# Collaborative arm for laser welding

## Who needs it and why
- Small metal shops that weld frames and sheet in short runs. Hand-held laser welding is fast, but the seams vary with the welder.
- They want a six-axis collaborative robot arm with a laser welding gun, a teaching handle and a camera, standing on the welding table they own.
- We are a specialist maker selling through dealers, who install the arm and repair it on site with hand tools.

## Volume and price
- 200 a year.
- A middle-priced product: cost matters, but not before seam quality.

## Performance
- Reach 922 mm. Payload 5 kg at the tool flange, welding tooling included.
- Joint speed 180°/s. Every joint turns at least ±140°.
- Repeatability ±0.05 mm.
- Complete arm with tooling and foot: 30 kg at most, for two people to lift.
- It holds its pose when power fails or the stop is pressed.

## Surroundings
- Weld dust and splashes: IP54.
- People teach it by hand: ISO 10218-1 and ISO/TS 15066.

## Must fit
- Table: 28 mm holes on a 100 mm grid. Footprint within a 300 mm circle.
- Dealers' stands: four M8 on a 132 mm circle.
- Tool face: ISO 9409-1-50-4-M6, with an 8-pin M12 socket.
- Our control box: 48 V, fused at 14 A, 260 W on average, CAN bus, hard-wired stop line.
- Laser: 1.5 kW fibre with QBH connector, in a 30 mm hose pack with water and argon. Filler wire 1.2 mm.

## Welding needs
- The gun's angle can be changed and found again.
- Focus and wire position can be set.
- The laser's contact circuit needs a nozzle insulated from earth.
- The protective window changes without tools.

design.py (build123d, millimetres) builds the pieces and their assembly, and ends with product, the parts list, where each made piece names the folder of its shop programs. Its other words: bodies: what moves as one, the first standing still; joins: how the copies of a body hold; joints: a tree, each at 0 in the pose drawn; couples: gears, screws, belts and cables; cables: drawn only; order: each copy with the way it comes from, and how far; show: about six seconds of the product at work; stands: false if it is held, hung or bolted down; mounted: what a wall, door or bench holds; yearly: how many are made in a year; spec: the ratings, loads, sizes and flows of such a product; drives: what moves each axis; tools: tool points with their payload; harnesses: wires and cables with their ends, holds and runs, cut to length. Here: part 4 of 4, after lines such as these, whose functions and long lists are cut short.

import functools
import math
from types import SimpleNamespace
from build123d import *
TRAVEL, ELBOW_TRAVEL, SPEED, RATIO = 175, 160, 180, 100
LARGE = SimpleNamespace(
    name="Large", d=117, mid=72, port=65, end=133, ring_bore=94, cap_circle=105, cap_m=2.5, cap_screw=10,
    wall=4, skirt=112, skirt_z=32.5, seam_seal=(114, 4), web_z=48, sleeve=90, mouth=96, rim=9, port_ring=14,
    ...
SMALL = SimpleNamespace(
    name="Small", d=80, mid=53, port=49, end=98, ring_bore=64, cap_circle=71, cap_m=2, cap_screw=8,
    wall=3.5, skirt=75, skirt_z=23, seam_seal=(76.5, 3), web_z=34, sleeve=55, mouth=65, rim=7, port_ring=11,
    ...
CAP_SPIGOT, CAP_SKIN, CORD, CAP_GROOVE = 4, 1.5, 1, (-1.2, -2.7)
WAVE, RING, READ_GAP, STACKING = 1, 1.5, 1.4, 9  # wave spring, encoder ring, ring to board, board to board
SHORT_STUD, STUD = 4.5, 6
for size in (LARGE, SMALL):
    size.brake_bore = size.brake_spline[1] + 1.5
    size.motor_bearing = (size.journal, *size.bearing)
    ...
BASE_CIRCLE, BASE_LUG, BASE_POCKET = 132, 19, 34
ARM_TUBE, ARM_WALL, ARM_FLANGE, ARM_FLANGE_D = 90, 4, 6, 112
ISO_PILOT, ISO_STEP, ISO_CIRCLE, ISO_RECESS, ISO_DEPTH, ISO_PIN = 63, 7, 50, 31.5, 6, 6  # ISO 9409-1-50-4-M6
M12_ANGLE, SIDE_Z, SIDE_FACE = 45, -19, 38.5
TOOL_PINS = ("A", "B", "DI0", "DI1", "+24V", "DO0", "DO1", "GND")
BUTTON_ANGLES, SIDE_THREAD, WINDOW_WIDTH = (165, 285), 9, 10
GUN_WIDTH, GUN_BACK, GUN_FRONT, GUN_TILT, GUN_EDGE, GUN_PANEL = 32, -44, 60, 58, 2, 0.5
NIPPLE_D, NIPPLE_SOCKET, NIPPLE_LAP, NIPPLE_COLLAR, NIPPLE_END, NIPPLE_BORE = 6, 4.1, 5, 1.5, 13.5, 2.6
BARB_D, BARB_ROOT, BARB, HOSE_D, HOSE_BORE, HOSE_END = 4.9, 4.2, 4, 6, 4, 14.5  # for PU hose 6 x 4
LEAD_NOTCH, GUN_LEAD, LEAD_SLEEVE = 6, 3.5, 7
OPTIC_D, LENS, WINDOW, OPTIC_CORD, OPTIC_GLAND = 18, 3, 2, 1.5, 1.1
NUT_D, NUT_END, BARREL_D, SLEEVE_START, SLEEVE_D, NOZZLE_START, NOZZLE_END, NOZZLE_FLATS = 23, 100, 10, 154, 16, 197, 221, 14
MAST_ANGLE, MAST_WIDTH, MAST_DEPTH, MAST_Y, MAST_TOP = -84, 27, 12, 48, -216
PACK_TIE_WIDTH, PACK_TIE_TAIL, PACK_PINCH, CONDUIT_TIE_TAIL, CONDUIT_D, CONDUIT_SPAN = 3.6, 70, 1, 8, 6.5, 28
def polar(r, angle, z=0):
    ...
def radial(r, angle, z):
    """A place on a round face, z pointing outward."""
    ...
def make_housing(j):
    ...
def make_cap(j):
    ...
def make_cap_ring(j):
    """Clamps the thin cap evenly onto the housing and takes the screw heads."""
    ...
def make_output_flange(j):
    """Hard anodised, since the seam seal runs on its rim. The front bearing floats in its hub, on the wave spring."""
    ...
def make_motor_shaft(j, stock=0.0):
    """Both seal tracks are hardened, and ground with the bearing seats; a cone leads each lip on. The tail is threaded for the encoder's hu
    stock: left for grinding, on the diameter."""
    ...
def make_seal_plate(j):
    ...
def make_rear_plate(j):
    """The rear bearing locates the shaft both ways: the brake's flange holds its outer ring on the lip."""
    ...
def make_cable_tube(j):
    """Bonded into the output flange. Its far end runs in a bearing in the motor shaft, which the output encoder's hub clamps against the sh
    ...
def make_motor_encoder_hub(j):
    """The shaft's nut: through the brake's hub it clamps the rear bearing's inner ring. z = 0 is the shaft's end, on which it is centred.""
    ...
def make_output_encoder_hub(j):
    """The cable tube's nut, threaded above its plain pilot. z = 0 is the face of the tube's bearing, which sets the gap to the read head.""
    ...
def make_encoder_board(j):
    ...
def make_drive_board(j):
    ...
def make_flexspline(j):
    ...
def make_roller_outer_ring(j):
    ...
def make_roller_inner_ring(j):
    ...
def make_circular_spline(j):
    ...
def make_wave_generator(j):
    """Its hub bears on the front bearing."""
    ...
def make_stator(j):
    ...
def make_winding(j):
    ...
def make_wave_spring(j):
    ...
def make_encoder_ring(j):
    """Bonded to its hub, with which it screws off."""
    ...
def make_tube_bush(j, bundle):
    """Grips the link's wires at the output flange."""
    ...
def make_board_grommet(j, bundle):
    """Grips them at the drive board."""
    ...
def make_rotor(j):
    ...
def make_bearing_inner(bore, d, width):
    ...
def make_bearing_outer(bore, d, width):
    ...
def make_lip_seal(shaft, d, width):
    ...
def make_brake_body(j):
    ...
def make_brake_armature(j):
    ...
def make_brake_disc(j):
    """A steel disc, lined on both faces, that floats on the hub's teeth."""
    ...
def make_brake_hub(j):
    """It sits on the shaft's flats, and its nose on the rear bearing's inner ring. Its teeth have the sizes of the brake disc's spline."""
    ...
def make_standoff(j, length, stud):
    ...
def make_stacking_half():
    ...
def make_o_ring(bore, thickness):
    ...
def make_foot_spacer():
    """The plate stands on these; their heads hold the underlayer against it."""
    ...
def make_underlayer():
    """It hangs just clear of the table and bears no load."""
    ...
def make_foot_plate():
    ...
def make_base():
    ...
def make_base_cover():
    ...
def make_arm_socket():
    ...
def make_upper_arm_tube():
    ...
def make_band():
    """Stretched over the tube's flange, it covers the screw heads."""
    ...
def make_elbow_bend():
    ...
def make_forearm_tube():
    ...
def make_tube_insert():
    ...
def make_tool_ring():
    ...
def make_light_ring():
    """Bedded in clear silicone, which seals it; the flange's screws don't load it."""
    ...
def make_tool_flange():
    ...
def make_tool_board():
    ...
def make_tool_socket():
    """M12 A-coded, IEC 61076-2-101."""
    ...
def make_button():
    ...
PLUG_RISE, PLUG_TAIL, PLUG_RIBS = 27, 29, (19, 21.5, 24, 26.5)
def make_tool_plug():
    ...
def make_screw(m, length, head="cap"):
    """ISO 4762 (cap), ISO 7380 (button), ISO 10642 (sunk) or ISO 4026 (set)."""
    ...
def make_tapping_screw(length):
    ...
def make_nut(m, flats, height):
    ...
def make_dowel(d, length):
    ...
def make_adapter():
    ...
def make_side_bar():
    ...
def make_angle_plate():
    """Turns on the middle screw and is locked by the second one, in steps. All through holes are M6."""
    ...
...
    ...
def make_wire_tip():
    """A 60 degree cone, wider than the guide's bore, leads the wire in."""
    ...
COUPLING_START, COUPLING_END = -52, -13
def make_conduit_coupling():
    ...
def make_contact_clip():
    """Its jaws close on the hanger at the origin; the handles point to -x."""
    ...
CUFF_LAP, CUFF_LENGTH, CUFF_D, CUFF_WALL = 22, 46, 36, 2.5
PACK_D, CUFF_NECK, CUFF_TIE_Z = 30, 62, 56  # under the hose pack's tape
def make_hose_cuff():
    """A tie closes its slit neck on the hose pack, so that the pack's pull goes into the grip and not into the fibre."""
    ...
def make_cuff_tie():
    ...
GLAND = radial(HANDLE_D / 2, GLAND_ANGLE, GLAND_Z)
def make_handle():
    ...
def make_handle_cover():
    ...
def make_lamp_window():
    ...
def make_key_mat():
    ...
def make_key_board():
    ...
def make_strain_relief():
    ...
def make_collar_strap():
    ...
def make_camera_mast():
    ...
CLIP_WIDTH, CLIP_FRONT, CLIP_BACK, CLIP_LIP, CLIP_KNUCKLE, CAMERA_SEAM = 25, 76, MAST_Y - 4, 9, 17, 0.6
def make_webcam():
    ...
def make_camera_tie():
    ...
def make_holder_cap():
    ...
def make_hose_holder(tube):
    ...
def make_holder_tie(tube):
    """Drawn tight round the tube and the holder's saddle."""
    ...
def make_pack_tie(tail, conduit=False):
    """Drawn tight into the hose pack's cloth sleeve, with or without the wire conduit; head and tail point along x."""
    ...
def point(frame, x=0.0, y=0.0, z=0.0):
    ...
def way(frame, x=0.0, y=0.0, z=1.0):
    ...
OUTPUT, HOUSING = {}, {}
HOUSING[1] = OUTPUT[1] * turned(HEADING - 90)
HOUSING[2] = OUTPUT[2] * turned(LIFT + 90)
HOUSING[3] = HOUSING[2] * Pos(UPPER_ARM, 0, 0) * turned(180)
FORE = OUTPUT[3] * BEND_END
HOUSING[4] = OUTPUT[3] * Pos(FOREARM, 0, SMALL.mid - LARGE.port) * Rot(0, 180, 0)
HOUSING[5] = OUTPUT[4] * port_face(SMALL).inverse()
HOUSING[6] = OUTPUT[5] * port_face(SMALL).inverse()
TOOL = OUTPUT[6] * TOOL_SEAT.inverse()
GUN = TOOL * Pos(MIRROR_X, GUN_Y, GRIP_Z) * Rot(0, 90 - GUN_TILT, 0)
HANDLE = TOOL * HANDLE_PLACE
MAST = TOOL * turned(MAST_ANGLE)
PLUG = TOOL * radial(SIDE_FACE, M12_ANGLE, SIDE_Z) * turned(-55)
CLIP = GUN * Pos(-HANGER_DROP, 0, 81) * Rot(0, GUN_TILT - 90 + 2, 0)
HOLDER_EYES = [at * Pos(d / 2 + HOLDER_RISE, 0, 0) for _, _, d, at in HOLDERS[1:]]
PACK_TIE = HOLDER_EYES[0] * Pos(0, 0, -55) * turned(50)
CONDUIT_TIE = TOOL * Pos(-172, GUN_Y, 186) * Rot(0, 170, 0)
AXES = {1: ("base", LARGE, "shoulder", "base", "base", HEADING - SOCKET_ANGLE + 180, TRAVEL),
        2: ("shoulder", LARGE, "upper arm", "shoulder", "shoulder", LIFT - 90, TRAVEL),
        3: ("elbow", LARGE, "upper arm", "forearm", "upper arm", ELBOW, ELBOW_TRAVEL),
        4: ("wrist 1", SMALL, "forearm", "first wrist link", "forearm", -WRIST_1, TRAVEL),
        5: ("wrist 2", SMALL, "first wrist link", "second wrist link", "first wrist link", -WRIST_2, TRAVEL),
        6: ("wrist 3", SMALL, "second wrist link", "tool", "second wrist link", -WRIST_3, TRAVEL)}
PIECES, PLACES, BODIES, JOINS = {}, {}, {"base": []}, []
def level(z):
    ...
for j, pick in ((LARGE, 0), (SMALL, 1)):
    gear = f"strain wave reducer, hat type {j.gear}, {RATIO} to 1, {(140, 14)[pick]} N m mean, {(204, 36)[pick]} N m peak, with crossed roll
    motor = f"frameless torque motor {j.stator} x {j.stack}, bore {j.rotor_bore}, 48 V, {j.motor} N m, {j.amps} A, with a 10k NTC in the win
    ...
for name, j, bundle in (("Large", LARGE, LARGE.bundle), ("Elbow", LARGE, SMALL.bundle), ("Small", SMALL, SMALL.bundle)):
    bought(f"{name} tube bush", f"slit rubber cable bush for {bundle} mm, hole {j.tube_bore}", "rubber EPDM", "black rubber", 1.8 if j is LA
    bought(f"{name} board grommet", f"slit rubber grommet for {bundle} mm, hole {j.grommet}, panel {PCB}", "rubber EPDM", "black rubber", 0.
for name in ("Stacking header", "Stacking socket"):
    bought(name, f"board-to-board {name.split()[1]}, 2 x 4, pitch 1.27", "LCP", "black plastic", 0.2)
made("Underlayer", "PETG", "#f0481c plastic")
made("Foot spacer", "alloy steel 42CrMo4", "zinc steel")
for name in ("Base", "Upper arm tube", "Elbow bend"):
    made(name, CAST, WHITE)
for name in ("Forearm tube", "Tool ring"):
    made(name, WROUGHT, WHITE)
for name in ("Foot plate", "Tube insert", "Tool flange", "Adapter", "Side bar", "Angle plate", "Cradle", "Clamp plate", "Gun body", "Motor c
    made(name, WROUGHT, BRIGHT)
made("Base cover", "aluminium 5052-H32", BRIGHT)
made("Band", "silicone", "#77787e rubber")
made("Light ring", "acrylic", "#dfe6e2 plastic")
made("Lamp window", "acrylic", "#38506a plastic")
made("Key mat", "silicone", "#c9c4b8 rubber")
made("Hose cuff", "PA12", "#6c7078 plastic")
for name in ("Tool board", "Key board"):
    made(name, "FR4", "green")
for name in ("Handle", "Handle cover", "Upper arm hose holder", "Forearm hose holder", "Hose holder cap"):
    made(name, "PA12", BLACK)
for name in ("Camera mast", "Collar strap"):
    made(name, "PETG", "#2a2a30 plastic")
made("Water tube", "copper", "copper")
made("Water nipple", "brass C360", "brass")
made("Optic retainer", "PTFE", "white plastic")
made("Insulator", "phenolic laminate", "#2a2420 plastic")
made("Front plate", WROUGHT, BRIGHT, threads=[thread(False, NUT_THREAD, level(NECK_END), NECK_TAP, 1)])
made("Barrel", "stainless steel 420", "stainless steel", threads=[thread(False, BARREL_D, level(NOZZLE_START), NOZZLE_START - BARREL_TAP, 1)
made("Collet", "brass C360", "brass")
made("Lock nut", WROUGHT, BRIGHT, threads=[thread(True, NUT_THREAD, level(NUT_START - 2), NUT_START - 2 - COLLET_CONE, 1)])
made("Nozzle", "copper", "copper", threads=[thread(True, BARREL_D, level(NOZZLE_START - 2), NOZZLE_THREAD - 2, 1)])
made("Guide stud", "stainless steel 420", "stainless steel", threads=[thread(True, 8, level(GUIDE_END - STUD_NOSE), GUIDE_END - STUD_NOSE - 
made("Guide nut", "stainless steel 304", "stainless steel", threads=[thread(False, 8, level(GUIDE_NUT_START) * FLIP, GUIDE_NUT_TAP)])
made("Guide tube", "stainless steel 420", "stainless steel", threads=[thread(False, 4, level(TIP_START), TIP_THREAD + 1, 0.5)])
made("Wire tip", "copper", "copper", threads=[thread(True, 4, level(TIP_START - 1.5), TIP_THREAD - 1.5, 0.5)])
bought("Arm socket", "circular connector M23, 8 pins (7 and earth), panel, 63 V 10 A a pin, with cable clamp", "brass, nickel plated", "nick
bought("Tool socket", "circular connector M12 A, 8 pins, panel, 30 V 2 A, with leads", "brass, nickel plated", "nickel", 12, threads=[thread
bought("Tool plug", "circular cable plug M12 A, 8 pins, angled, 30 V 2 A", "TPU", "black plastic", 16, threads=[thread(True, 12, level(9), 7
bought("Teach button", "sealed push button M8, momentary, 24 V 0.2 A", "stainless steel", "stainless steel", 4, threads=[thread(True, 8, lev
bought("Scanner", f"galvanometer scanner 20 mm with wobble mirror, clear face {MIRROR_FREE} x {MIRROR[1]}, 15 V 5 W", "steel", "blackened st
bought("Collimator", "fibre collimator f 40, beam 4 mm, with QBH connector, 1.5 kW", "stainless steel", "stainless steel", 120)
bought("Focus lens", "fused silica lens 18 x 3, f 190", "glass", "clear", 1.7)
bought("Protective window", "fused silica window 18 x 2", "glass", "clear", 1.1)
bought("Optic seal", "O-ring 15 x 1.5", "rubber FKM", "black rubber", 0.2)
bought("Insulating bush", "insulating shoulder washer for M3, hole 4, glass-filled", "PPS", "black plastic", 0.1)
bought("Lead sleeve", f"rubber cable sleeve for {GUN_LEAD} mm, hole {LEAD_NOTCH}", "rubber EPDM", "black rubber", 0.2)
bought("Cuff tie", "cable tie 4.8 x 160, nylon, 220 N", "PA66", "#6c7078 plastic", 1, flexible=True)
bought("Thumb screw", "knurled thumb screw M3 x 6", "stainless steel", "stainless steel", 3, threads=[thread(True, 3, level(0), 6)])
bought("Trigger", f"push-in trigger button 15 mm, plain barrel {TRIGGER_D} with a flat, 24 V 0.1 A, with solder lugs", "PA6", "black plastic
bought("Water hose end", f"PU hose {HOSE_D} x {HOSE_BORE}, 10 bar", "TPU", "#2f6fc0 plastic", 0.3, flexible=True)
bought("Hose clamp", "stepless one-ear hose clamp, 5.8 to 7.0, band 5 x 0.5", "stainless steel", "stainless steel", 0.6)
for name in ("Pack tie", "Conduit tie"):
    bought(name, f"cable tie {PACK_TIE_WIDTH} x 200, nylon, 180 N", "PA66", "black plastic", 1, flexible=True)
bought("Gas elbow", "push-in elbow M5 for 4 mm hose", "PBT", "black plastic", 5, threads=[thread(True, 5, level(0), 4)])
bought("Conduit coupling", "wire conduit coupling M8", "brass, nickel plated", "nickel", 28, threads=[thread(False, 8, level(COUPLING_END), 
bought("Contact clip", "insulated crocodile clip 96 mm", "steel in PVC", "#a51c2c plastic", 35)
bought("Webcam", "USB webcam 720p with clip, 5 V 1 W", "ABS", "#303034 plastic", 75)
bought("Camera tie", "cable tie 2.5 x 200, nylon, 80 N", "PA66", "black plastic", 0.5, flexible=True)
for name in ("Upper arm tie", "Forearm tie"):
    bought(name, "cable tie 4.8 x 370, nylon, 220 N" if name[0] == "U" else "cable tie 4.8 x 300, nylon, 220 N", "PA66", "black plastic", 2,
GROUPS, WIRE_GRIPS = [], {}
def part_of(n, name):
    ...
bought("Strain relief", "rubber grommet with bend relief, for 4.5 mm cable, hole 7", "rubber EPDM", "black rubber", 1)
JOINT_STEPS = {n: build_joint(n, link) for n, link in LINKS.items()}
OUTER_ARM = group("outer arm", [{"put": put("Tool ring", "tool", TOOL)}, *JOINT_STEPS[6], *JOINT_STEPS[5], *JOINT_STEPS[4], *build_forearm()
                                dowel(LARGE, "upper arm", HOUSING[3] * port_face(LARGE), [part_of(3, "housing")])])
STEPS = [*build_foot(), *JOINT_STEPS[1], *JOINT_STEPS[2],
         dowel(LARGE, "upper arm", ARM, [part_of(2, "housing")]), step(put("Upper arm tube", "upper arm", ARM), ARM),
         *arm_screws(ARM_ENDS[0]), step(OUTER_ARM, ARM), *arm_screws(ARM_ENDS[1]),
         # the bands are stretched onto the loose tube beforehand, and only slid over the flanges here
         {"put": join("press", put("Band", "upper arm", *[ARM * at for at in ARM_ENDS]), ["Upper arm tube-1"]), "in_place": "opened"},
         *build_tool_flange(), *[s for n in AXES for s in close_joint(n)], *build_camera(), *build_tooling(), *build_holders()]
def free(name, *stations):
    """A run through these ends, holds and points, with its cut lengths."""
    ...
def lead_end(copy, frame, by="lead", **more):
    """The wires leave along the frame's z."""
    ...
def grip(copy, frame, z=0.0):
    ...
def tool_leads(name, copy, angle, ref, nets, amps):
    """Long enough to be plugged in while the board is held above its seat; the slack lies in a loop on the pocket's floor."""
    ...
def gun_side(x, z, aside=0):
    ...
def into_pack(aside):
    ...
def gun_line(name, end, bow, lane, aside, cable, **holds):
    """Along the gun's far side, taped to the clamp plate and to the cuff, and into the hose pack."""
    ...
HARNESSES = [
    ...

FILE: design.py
    tool_leads("Tool socket leads", "Tool socket-1", M12_ANGLE, "J2", TOOL_PINS, 1.5),
    *[tool_leads(f"Teach button {k} leads", f"Teach button-{k}", angle, f"J{k + 2}", (f"KEY{k}", "GND"), 0.01) for k, angle in enumerate(BUTTON_ANGLES, 1)],
    {"name": "Handle cable",
     "ends": {"plug": {"on": "Tool socket-1", "drawn": "Tool plug-1", "by": "M12 8", "at": point(PLUG, PLUG_TAIL, 0, PLUG_RISE), "out": way(PLUG, 1, 0, 0)},
              "keys": {"board": "Key board-1", "ref": "J1", "fitted_in_place": True}},
     "after": "Strain relief-1", "holds": {"grommet": {"by": "Strain relief-1", "at": point(HANDLE * GLAND), "along": way(HANDLE * GLAND)}},
     "runs": [free("Handle cable", "plug", *[point(TOOL, *polar(*at)) for at in ((76, 10, -38), (78, -4, -24), (72, -10, 14))], "grommet", point(HANDLE, 0, 0, 26), "keys")],
     "cables": [{"kind": "4x0.14 flex cable", "d": 4.5, "from": "plug", "to": "keys",
                 "cores": [[net, str(TOOL_PINS.index(net) + 1), str(pin), colour, 0.05] for pin, (net, colour) in enumerate((("+24V", "grey"), ("GND", "red"), ("A", "white"), ("B", "brown")), 1)]}]},
    {"name": "Contact lead", "ends": {"clip": lead_end("Contact clip-1", CLIP * Pos(-88, 11.5, 0) * Rot(0, -90, 0)), "pack": into_pack(6)},
     "runs": [free("Contact lead", "clip", *[gun_side(x, z, 10) for x, z in ((-96, 368), (-156, 363), (-179, 329))], "pack")],
     "cables": [{"kind": "silicone test cable", "d": 3, "from": "clip", "to": "pack", "amps": 0.1}]},
    gun_line("Gas hose", lead_end("Gas elbow-1", GUN * GAS_PORT * radial(15, 0, 11.5), "fitting"), (50, 264, -28), 5, -2, {"kind": "black PU hose", "d": 4}),
    gun_line("Scanner lead", lead_end("Scanner-1", GUN * SCANNER_LEAD), (40, 232, -35), -5, -9, {"kind": "scanner cable", "d": GUN_LEAD, "amps": 0.4},
             sleeve=grip("Lead sleeve-1", GUN * SCANNER_SLEEVE, -2)),
    {**gun_line("Trigger lead", lead_end("Trigger-1", GUN * TRIGGER_LEAD * level(0.4 - GUN_WIDTH / 2), "solder"), (30, 262, -35), 0, -14,
                {"kind": "2x0.14 signal cable", "d": GUN_LEAD, "amps": 0.02}, sleeve=grip("Lead sleeve-2", GUN * TRIGGER_LEAD, -2)),
     "after": "Cuff tie-1"},  # threaded out through the empty pocket, soldered to the loose trigger, and drawn back before its sleeve goes in
    *[{"name": f"Water {name}", "after": f"Water hose end-{k}", "runs": [free("Water hose", "gun", "pack")], "cables": [{"kind": "blue PU hose", "d": HOSE_D, "from": "gun", "to": "pack"}],
       "ends": {"gun": lead_end(f"Water nipple-{k}", GUN * GRIP * port * level(HOSE_END), "fitting", drawn=f"Water hose end-{k}"),
                "pack": {"by": "open", "body": "tool", "at": point(GUN * GRIP_END, 0.7 * port.position.X, -9, CUFF_LENGTH - 3), "out": way(GUN * GRIP, z=-1)}}}
      for k, name, port in zip((1, 2), ("feed", "return"), WATER_PORTS)]]

# From the cell outside: the laser source's hose pack in its cloth sleeve, the camera's own lead, and the liner that guides the filler wire.
CABLES = [
    {"d": PACK_D, "finish": "#74767c rubber", "through": [
        *[["tool", point(GUN * GRIP_END, z=z), way(GUN * GRIP)] for z in (CUFF_LENGTH - 2, CUFF_NECK)], ["tool", gun_side(-166, 252), way(TOOL, -1, 0, -0.7)],
        ["tool", point(CONDUIT_TIE), way(CONDUIT_TIE)], ["tool", gun_side(-150, 120, -8), way(TOOL, 0.1, 0, -1)], ["forearm", gun_side(-156, 10, -16), way(TOOL, -0.2, 0, -1)],
        *[["forearm", point(eye), way(eye, z=-1)] for eye in (*reversed(HOLDER_EYES), PACK_TIE)], ["forearm", point(FORE, 19, 66, -20), way(FORE, 0, -0.3, -1)],
        ["forearm", point(FORE, 12, -30, -146), way(FORE, 0, -1, -0.3)], ["shoulder", [-35, 280, 90], [0.15, 0.2, -1]], ["shoulder", [25, 380, 16], [0.6, 1, 0]]]},
    {"d": 3.2, "finish": "black rubber", "through": [
        [AXES[6][2], point(MAST, 0, CLIP_BACK, MAST_TOP - 2), way(MAST, 0.3, -1, 1.5)], [AXES[6][2], point(MAST, 14, 22, -156), way(MAST, 0, -1, 0.2)],
        [AXES[6][2], point(MAST, 14, -40, -154), way(MAST, 0, -1, 0.1)],
        ["forearm", point(FORE, -20, 52, 340), way(FORE, 0.4, 0.5, -1)], ["forearm", point(FORE, 10, 69, 209), way(FORE, 0.1, 0, -1)], ["forearm", point(HOLDER_EYES[0], 0, 12, 20), way(FORE, z=-1)]]},
    {"d": CONDUIT_D, "finish": "#b4b4b0 plastic", "through": [
        ["tool", point(GUN * EYE, z=COUPLING_START), way(GUN * EYE, z=-1)], ["tool", gun_side(-92, 346), way(TOOL, -1, 0, -0.2)], ["tool", gun_side(-200, 305), way(TOOL, -0.6, 0, -0.8)],
        ["tool", gun_side(-213, 239), way(TOOL, 0.15, 0, -1)], ["tool", point(CONDUIT_TIE, CONDUIT_SPAN), way(TOOL, 0.3, 0, -1)],
        ["tool", gun_side(-160, 122, -7), way(TOOL, 0.6, 0, -1)]]}]


def copies(name, piece):
    return [place * piece for place in PLACES[name]]


if __name__ == "__main__":
    assembly = Compound(children=[
        *copies("Large housing", make_housing(LARGE)),  # Large housing
        *copies("Large cap", make_cap(LARGE)),  # Large cap
        *copies("Large cap ring", make_cap_ring(LARGE)),  # Large cap ring
        *copies("Large output flange", make_output_flange(LARGE)),  # Large output flange
        *copies("Large seal plate", make_seal_plate(LARGE)),  # Large seal plate
        *copies("Large rear plate", make_rear_plate(LARGE)),  # Large rear plate
        *copies("Large cable tube", make_cable_tube(LARGE)),  # Large cable tube
        *copies("Large motor shaft", make_motor_shaft(LARGE)),  # Large motor shaft
        *copies("Large tube bush", make_tube_bush(LARGE, LARGE.bundle)),  # Large tube bush
        *copies("Large board grommet", make_board_grommet(LARGE, LARGE.bundle)),  # Large board grommet
        *copies("Elbow tube bush", make_tube_bush(LARGE, SMALL.bundle)),  # Elbow tube bush
        *copies("Elbow board grommet", make_board_grommet(LARGE, SMALL.bundle)),  # Elbow board grommet
        *copies("Large encoder board", make_encoder_board(LARGE)),  # Large encoder board
        *copies("Large drive board", make_drive_board(LARGE)),  # Large drive board
        *copies("Large flexspline", make_flexspline(LARGE)),  # Large flexspline
        *copies("Large roller outer ring", make_roller_outer_ring(LARGE)),  # Large roller outer ring
        *copies("Large roller inner ring", make_roller_inner_ring(LARGE)),  # Large roller inner ring
        *copies("Large circular spline", make_circular_spline(LARGE)),  # Large circular spline
        *copies("Large wave generator", make_wave_generator(LARGE)),  # Large wave generator
        *copies("Large stator", make_stator(LARGE)),  # Large stator
        *copies("Large winding", make_winding(LARGE)),  # Large winding
        *copies("Large rotor", make_rotor(LARGE)),  # Large rotor
        *copies("Large brake body", make_brake_body(LARGE)),  # Large brake body
        *copies("Large brake armature", make_brake_armature(LARGE)),  # Large brake armature
        *copies("Large brake disc", make_brake_disc(LARGE)),  # Large brake disc
        *copies("Large brake hub", make_brake_hub(LARGE)),  # Large brake hub
        *copies("Large bearing inner ring", make_bearing_inner(*LARGE.motor_bearing)),  # Large bearing inner ring
        *copies("Large bearing outer ring", make_bearing_outer(*LARGE.motor_bearing)),  # Large bearing outer ring
        *copies("Large tube bearing inner ring", make_bearing_inner(*LARGE.tube_bearing)),  # Large tube bearing inner ring
        *copies("Large tube bearing outer ring", make_bearing_outer(*LARGE.tube_bearing)),  # Large tube bearing outer ring
        *copies("Large wave spring", make_wave_spring(LARGE)),  # Large wave spring
        *copies("Large front seal", make_lip_seal(LARGE.track, *LARGE.front_seal)),  # Large front seal
        *copies("Large rear seal", make_lip_seal(LARGE.land, *LARGE.rear_seal)),  # Large rear seal
        *copies("Large seam seal", make_lip_seal(LARGE.gear_d, *LARGE.seam_seal)),  # Large seam seal
        *copies("Large motor encoder hub", make_motor_encoder_hub(LARGE)),  # Large motor encoder hub
        *copies("Large output encoder hub", make_output_encoder_hub(LARGE)),  # Large output encoder hub
        *copies("Large motor encoder ring", make_encoder_ring(LARGE)),  # Large motor encoder ring
        *copies("Large output encoder ring", make_encoder_ring(LARGE)),  # Large output encoder ring
        *copies("Large long standoff", make_standoff(LARGE, LARGE.post, SHORT_STUD)),  # Large long standoff
        *copies("Large short standoff", make_standoff(LARGE, STACKING, STUD)),  # Large short standoff
        *copies("Large cap seal", make_o_ring(LARGE.mouth - 1.6 * CORD, CORD)),  # Large cap seal
        *copies("Small housing", make_housing(SMALL)),  # Small housing
        *copies("Small cap", make_cap(SMALL)),  # Small cap
        *copies("Small cap ring", make_cap_ring(SMALL)),  # Small cap ring
        *copies("Small output flange", make_output_flange(SMALL)),  # Small output flange
        *copies("Small seal plate", make_seal_plate(SMALL)),  # Small seal plate
        *copies("Small rear plate", make_rear_plate(SMALL)),  # Small rear plate
        *copies("Small cable tube", make_cable_tube(SMALL)),  # Small cable tube
        *copies("Small motor shaft", make_motor_shaft(SMALL)),  # Small motor shaft
        *copies("Small tube bush", make_tube_bush(SMALL, SMALL.bundle)),  # Small tube bush
        *copies("Small board grommet", make_board_grommet(SMALL, SMALL.bundle)),  # Small board grommet
        *copies("Small encoder board", make_encoder_board(SMALL)),  # Small encoder board
        *copies("Small drive board", make_drive_board(SMALL)),  # Small drive board
        *copies("Small flexspline", make_flexspline(SMALL)),  # Small flexspline
        *copies("Small roller outer ring", make_roller_outer_ring(SMALL)),  # Small roller outer ring
        *copies("Small roller inner ring", make_roller_inner_ring(SMALL)),  # Small roller inner ring
        *copies("Small circular spline", make_circular_spline(SMALL)),  # Small circular spline
        *copies("Small wave generator", make_wave_generator(SMALL)),  # Small wave generator
        *copies("Small stator", make_stator(SMALL)),  # Small stator
        *copies("Small winding", make_winding(SMALL)),  # Small winding
        *copies("Small rotor", make_rotor(SMALL)),  # Small rotor
        *copies("Small brake body", make_brake_body(SMALL)),  # Small brake body
        *copies("Small brake armature", make_brake_armature(SMALL)),  # Small brake armature
        *copies("Small brake disc", make_brake_disc(SMALL)),  # Small brake disc
        *copies("Small brake hub", make_brake_hub(SMALL)),  # Small brake hub
        *copies("Small bearing inner ring", make_bearing_inner(*SMALL.motor_bearing)),  # Small bearing inner ring
        *copies("Small bearing outer ring", make_bearing_outer(*SMALL.motor_bearing)),  # Small bearing outer ring
        *copies("Small tube bearing inner ring", make_bearing_inner(*SMALL.tube_bearing)),  # Small tube bearing inner ring
        *copies("Small tube bearing outer ring", make_bearing_outer(*SMALL.tube_bearing)),  # Small tube bearing outer ring
        *copies("Small wave spring", make_wave_spring(SMALL)),  # Small wave spring
        *copies("Small front seal", make_lip_seal(SMALL.track, *SMALL.front_seal)),  # Small front seal
        *copies("Small rear seal", make_lip_seal(SMALL.land, *SMALL.rear_seal)),  # Small rear seal
        *copies("Small seam seal", make_lip_seal(SMALL.gear_d, *SMALL.seam_seal)),  # Small seam seal
        *copies("Small motor encoder hub", make_motor_encoder_hub(SMALL)),  # Small motor encoder hub
        *copies("Small output encoder hub", make_output_encoder_hub(SMALL)),  # Small output encoder hub
        *copies("Small motor encoder ring", make_encoder_ring(SMALL)),  # Small motor encoder ring
        *copies("Small output encoder ring", make_encoder_ring(SMALL)),  # Small output encoder ring
        *copies("Small long standoff", make_standoff(SMALL, SMALL.post, SHORT_STUD)),  # Small long standoff
        *copies("Small short standoff", make_standoff(SMALL, STACKING, STUD)),  # Small short standoff
        *copies("Small cap seal", make_o_ring(SMALL.mouth - 1.6 * CORD, CORD)),  # Small cap seal
        *copies("Stacking header", make_stacking_half()),  # Stacking header
        *copies("Stacking socket", make_stacking_half()),  # Stacking socket
        *copies("Underlayer", make_underlayer()),  # Underlayer
        *copies("Foot spacer", make_foot_spacer()),  # Foot spacer
        *copies("Base", make_base()),  # Base
        *copies("Upper arm tube", make_upper_arm_tube()),  # Upper arm tube
        *copies("Elbow bend", make_elbow_bend()),  # Elbow bend
        *copies("Forearm tube", make_forearm_tube()),  # Forearm tube
        *copies("Tool ring", make_tool_ring()),  # Tool ring
        *copies("Foot plate", make_foot_plate()),  # Foot plate
        *copies("Tube insert", make_tube_insert()),  # Tube insert
        *copies("Tool flange", make_tool_flange()),  # Tool flange
        *copies("Adapter", make_adapter()),  # Adapter
        *copies("Side bar", make_side_bar()),  # Side bar
        *copies("Angle plate", make_angle_plate()),  # Angle plate

        *copies("Cradle", make_cradle()),  # Cradle
        *copies("Clamp plate", make_clamp_plate()),  # Clamp plate
        *copies("Gun body", make_gun_body()),  # Gun body
        *copies("Motor cover", make_motor_cover()),  # Motor cover
        *copies("Lens holder", make_lens_holder()),  # Lens holder
        *copies("Window drawer", make_window_drawer()),  # Window drawer
        *copies("Hanger", make_hanger()),  # Hanger
        *copies("Base cover", make_base_cover()),  # Base cover
        *copies("Band", make_band()),  # Band
        *copies("Light ring", make_light_ring()),  # Light ring
        *copies("Lamp window", make_lamp_window()),  # Lamp window
        *copies("Key mat", make_key_mat()),  # Key mat
        *copies("Hose cuff", make_hose_cuff()),  # Hose cuff
        *copies("Tool board", make_tool_board()),  # Tool board
        *copies("Key board", make_key_board()),  # Key board
        *copies("Handle", make_handle()),  # Handle
        *copies("Handle cover", make_handle_cover()),  # Handle cover
        *copies("Upper arm hose holder", make_hose_holder(ARM_TUBE)),  # Upper arm hose holder
        *copies("Forearm hose holder", make_hose_holder(SMALL.d)),  # Forearm hose holder
        *copies("Hose holder cap", make_holder_cap()),  # Hose holder cap
        *copies("Camera mast", make_camera_mast()),  # Camera mast
        *copies("Collar strap", make_collar_strap()),  # Collar strap
        *copies("Front plate", make_front_plate()),  # Front plate
        *copies("Insulator", make_insulator()),  # Insulator
        *copies("Insulating bush", make_insulating_bush()),  # Insulating bush
        *copies("Collet", make_collet()),  # Collet
        *copies("Water tube", make_water_tube()),  # Water tube
        *copies("Water nipple", make_water_nipple()),  # Water nipple
        *copies("Water hose end", make_water_hose_end()),  # Water hose end
        *copies("Hose clamp", make_hose_clamp()),  # Hose clamp
        *copies("Optic retainer", make_optic_retainer()),  # Optic retainer
        *copies("Lead sleeve", make_lead_sleeve()),  # Lead sleeve
        *copies("Cuff tie", make_cuff_tie()),  # Cuff tie
        *copies("Barrel", make_barrel()),  # Barrel
        *copies("Lock nut", make_lock_nut()),  # Lock nut
        *copies("Nozzle", make_nozzle()),  # Nozzle
        *copies("Guide stud", make_guide_stud()),  # Guide stud
        *copies("Guide nut", make_guide_nut()),  # Guide nut
        *copies("Guide tube", make_guide_tube()),  # Guide tube
        *copies("Wire tip", make_wire_tip()),  # Wire tip
        *copies("Arm socket", make_arm_socket()),  # Arm socket
        *copies("Tool socket", make_tool_socket()),  # Tool socket
        *copies("Tool plug", make_tool_plug()),  # Tool plug
        *copies("Teach button", make_button()),  # Teach button
        *copies("Scanner", make_scanner()),  # Scanner
        *copies("Collimator", make_collimator()),  # Collimator
        *copies("Focus lens", make_optic(LENS)),  # Focus lens
        *copies("Protective window", make_optic(WINDOW)),  # Protective window
        *copies("Optic seal", make_o_ring(OPTIC_D - 2 * OPTIC_CORD, OPTIC_CORD)),  # Optic seal
        *copies("Thumb screw", make_thumb_screw()),  # Thumb screw
        *copies("Trigger", make_trigger()),  # Trigger
        *copies("Gas elbow", make_gas_elbow()),  # Gas elbow
        *copies("Conduit coupling", make_conduit_coupling()),  # Conduit coupling
        *copies("Contact clip", make_contact_clip()),  # Contact clip
        *copies("Webcam", make_webcam()),  # Webcam
        *copies("Camera tie", make_camera_tie()),  # Camera tie
        *copies("Upper arm tie", make_holder_tie(ARM_TUBE)),  # Upper arm tie
        *copies("Forearm tie", make_holder_tie(SMALL.d)),  # Forearm tie
        *copies("Pack tie", make_pack_tie(PACK_TIE_TAIL)),  # Pack tie
        *copies("Conduit tie", make_pack_tie(CONDUIT_TIE_TAIL, conduit=True)),  # Conduit tie
        *copies("Strain relief", make_strain_relief()),  # Strain relief
        *copies("Dowel 4x10", make_dowel(4, 10)),  # Dowel 4x10
        *copies("Screw M4x35", make_screw(4, 35)),  # Screw M4x35
        *copies("Screw M3x14", make_screw(3, 14)),  # Screw M3x14
        *copies("Screw M4x70", make_screw(4, 70)),  # Screw M4x70
        *copies("Screw M3x16", make_screw(3, 16)),  # Screw M3x16
        *copies("Sunk screw M3x16", make_screw(3, 16, "sunk")),  # Sunk screw M3x16
        *copies("Sunk screw M2x12", make_screw(2, 12, "sunk")),  # Sunk screw M2x12
        *copies("Screw M4x8", make_screw(4, 8)),  # Screw M4x8
        *copies("Screw M3x5", make_screw(3, 5)),  # Screw M3x5
        *copies("Dowel 3x8", make_dowel(3, 8)),  # Dowel 3x8
        *copies("Screw M3x25", make_screw(3, 25)),  # Screw M3x25
        *copies("Screw M2x8", make_screw(2, 8)),  # Screw M2x8
        *copies("Screw M3x45", make_screw(3, 45)),  # Screw M3x45
        *copies("Screw M2x12", make_screw(2, 12)),  # Screw M2x12
        *copies("Screw M2.5x5", make_screw(2.5, 5)),  # Screw M2.5x5
        *copies("Dowel 4x6", make_dowel(4, 6)),  # Dowel 4x6
        *copies("Screw M3x10", make_screw(3, 10)),  # Screw M3x10
        *copies("Sunk screw M3x8", make_screw(3, 8, "sunk")),  # Sunk screw M3x8
        *copies("Button screw M3x6", make_screw(3, 6, "button")),  # Button screw M3x6
        *copies("Sunk screw M5x16", make_screw(5, 16, "sunk")),  # Sunk screw M5x16
        *copies("Dowel 8x18", make_dowel(8, 18)),  # Dowel 8x18
        *copies("Screw M8x35", make_screw(8, 35)),  # Screw M8x35
        *copies("Screw M4x14", make_screw(4, 14)),  # Screw M4x14
        *copies("Screw M2.5x6", make_screw(2.5, 6)),  # Screw M2.5x6
        *copies("Sunk screw M2.5x10", make_screw(2.5, 10, "sunk")),  # Sunk screw M2.5x10
        *copies("Sunk screw M2x8", make_screw(2, 8, "sunk")),  # Sunk screw M2x8
        *copies("Nut M4", make_nut(4, 7, 3.2)),  # Nut M4
        *copies("Button screw M4x20", make_screw(4, 20, "button")),  # Button screw M4x20
        *copies("Dowel 6x12", make_dowel(6, 12)),  # Dowel 6x12
        *copies("Screw M6x20", make_screw(6, 20)),  # Screw M6x20
        *copies("Button screw M6x12", make_screw(6, 12, "button")),  # Button screw M6x12
        *copies("Screw M6x16", make_screw(6, 16)),  # Screw M6x16
        *copies("Tapping screw 2.9x8", make_tapping_screw(8)),  # Tapping screw 2.9x8
        *copies("Screw M4x12", make_screw(4, 12)),  # Screw M4x12
        *copies("Tapping screw 2.9x9.5", make_tapping_screw(9.5)),  # Tapping screw 2.9x9.5
        *copies("Button screw M6x25", make_screw(6, 25, "button")),  # Button screw M6x25
        *copies("Dowel 5x16", make_dowel(5, 16)),  # Dowel 5x16
        *copies("Nut M8", make_nut(8, 13, 6.8)),  # Nut M8
        *copies("Screw M3x12", make_screw(3, 12)),  # Screw M3x12
        *copies("Set screw M4x6", make_screw(4, 6, "set")),  # Set screw M4x6
        *copies("Set screw M3x10", make_screw(3, 10, "set")),  # Set screw M3x10
        *copies("Screw M2.5x40", make_screw(2.5, 40)),  # Screw M2.5x40
        *copies("Screw M4x16", make_screw(4, 16)),  # Screw M4x16
        *copies("Button screw M4x16", make_screw(4, 16, "button")),  # Button screw M4x16
    ])

# Rated torques, less the shaft seals' drag: (1.8 - 0.04) x 100 x 0.77 in the large joints, (0.215 - 0.012) x 100 x 0.7 in the small ones,
# both within the reducers' mean torque. At full speed, 3000 rpm, both motors make 42 V of the 48.
# The ranges are the controller's; it also keeps the links, the gun and the table apart.
JOINTS, COUPLES, DRIVES = [], [], []
for n, (name, j, case, driven, parent, angle, travel) in AXES.items():
    axis = {"type": "hinge", "at": point(HOUSING[n]), "axis": way(HOUSING[n])}
    JOINTS.append({"name": name, **axis, "on": parent, "moves": driven if parent == case else case, "range": [round(-travel - angle, 1), round(travel - angle, 1)]})
    JOINTS.append({"name": f"{name} motor", **axis, "on": case, "moves": f"J{n} rotor"})
    COUPLES.append({"follows": f"{name} motor", "drive": name, "ratio": -RATIO if parent == case else RATIO, "between": [part_of(n, "wave generator"), part_of(n, "flexspline")], "unit": True})
    DRIVES.append({"joint": name, "by": [part_of(n, "stator"), part_of(n, "rotor")], "rated": j.rated, "peak": j.peak, "speed": SPEED, "brake": True})

WELD = [((-66, -29, -13, -29, -1, 22), 1.0, False), ((-51, -21, -18, -28, -2, 7), 0.6, True), ((-32, -16, -21, -29, -2, -12), 0.6, True), ((-13, -14, -23, -32, -1, -31), 0.6, True),
        ((10, -5, 0, -5, 8, -10), 0.5, False), ((110, 0, 0, 0, 22, 35), 1.0, False), ((110, -12, -22, -26, 22, 35), 0.6, False), ((0, 0, 0, 0, 0, 0), 1.3, False)]

product = {
    "name": "Collaborative six-axis arm with laser welding gun",
    "yearly": 200,  # arms fitted out for laser welding
    "pieces": PIECES, "bodies": BODIES, "joins": JOINS, "joints": JOINTS, "couples": COUPLES, "drives": DRIVES,
    "tools": [{"on": "Tool flange-1", "at": point(TOOL), "payload_kg": 5}],
    "order": GROUPS + STEPS,
    "harnesses": HARNESSES, "cables": CABLES,
    "stands": False, "mounted": ["Foot plate-1"],  # bolted to the welding table
    "show": [{"move": dict(zip((axis[0] for axis in AXES.values()), angles)), "seconds": seconds, "steady": welding} for angles, seconds, welding in WELD],
    "spec": {"grams": 22000 + 2700 + 2300,  # the arm, and estimates for tooling and foot plate
             "volts": 48, "watts": 260, "ip": 54, "mates": [["Tool flange-1", f"PCD {ISO_CIRCLE}"], ["Base-1", f"PCD {BASE_CIRCLE}"]],
             "flows": [{"of": "argon", "bar": 0.05, "in": point(GUN * GAS_PORT, 13, 0, 11.5), "out": point(GUN, z=NOZZLE_END - 8), "bore": 2.4},
                       {"of": "water", "bar": 3, "in": point(GUN * GRIP * WATER_PORTS[0], z=NIPPLE_END - 2), "out": point(GUN * GRIP * WATER_PORTS[1], z=NIPPLE_END - 2), "bore": 2.5}]},
}
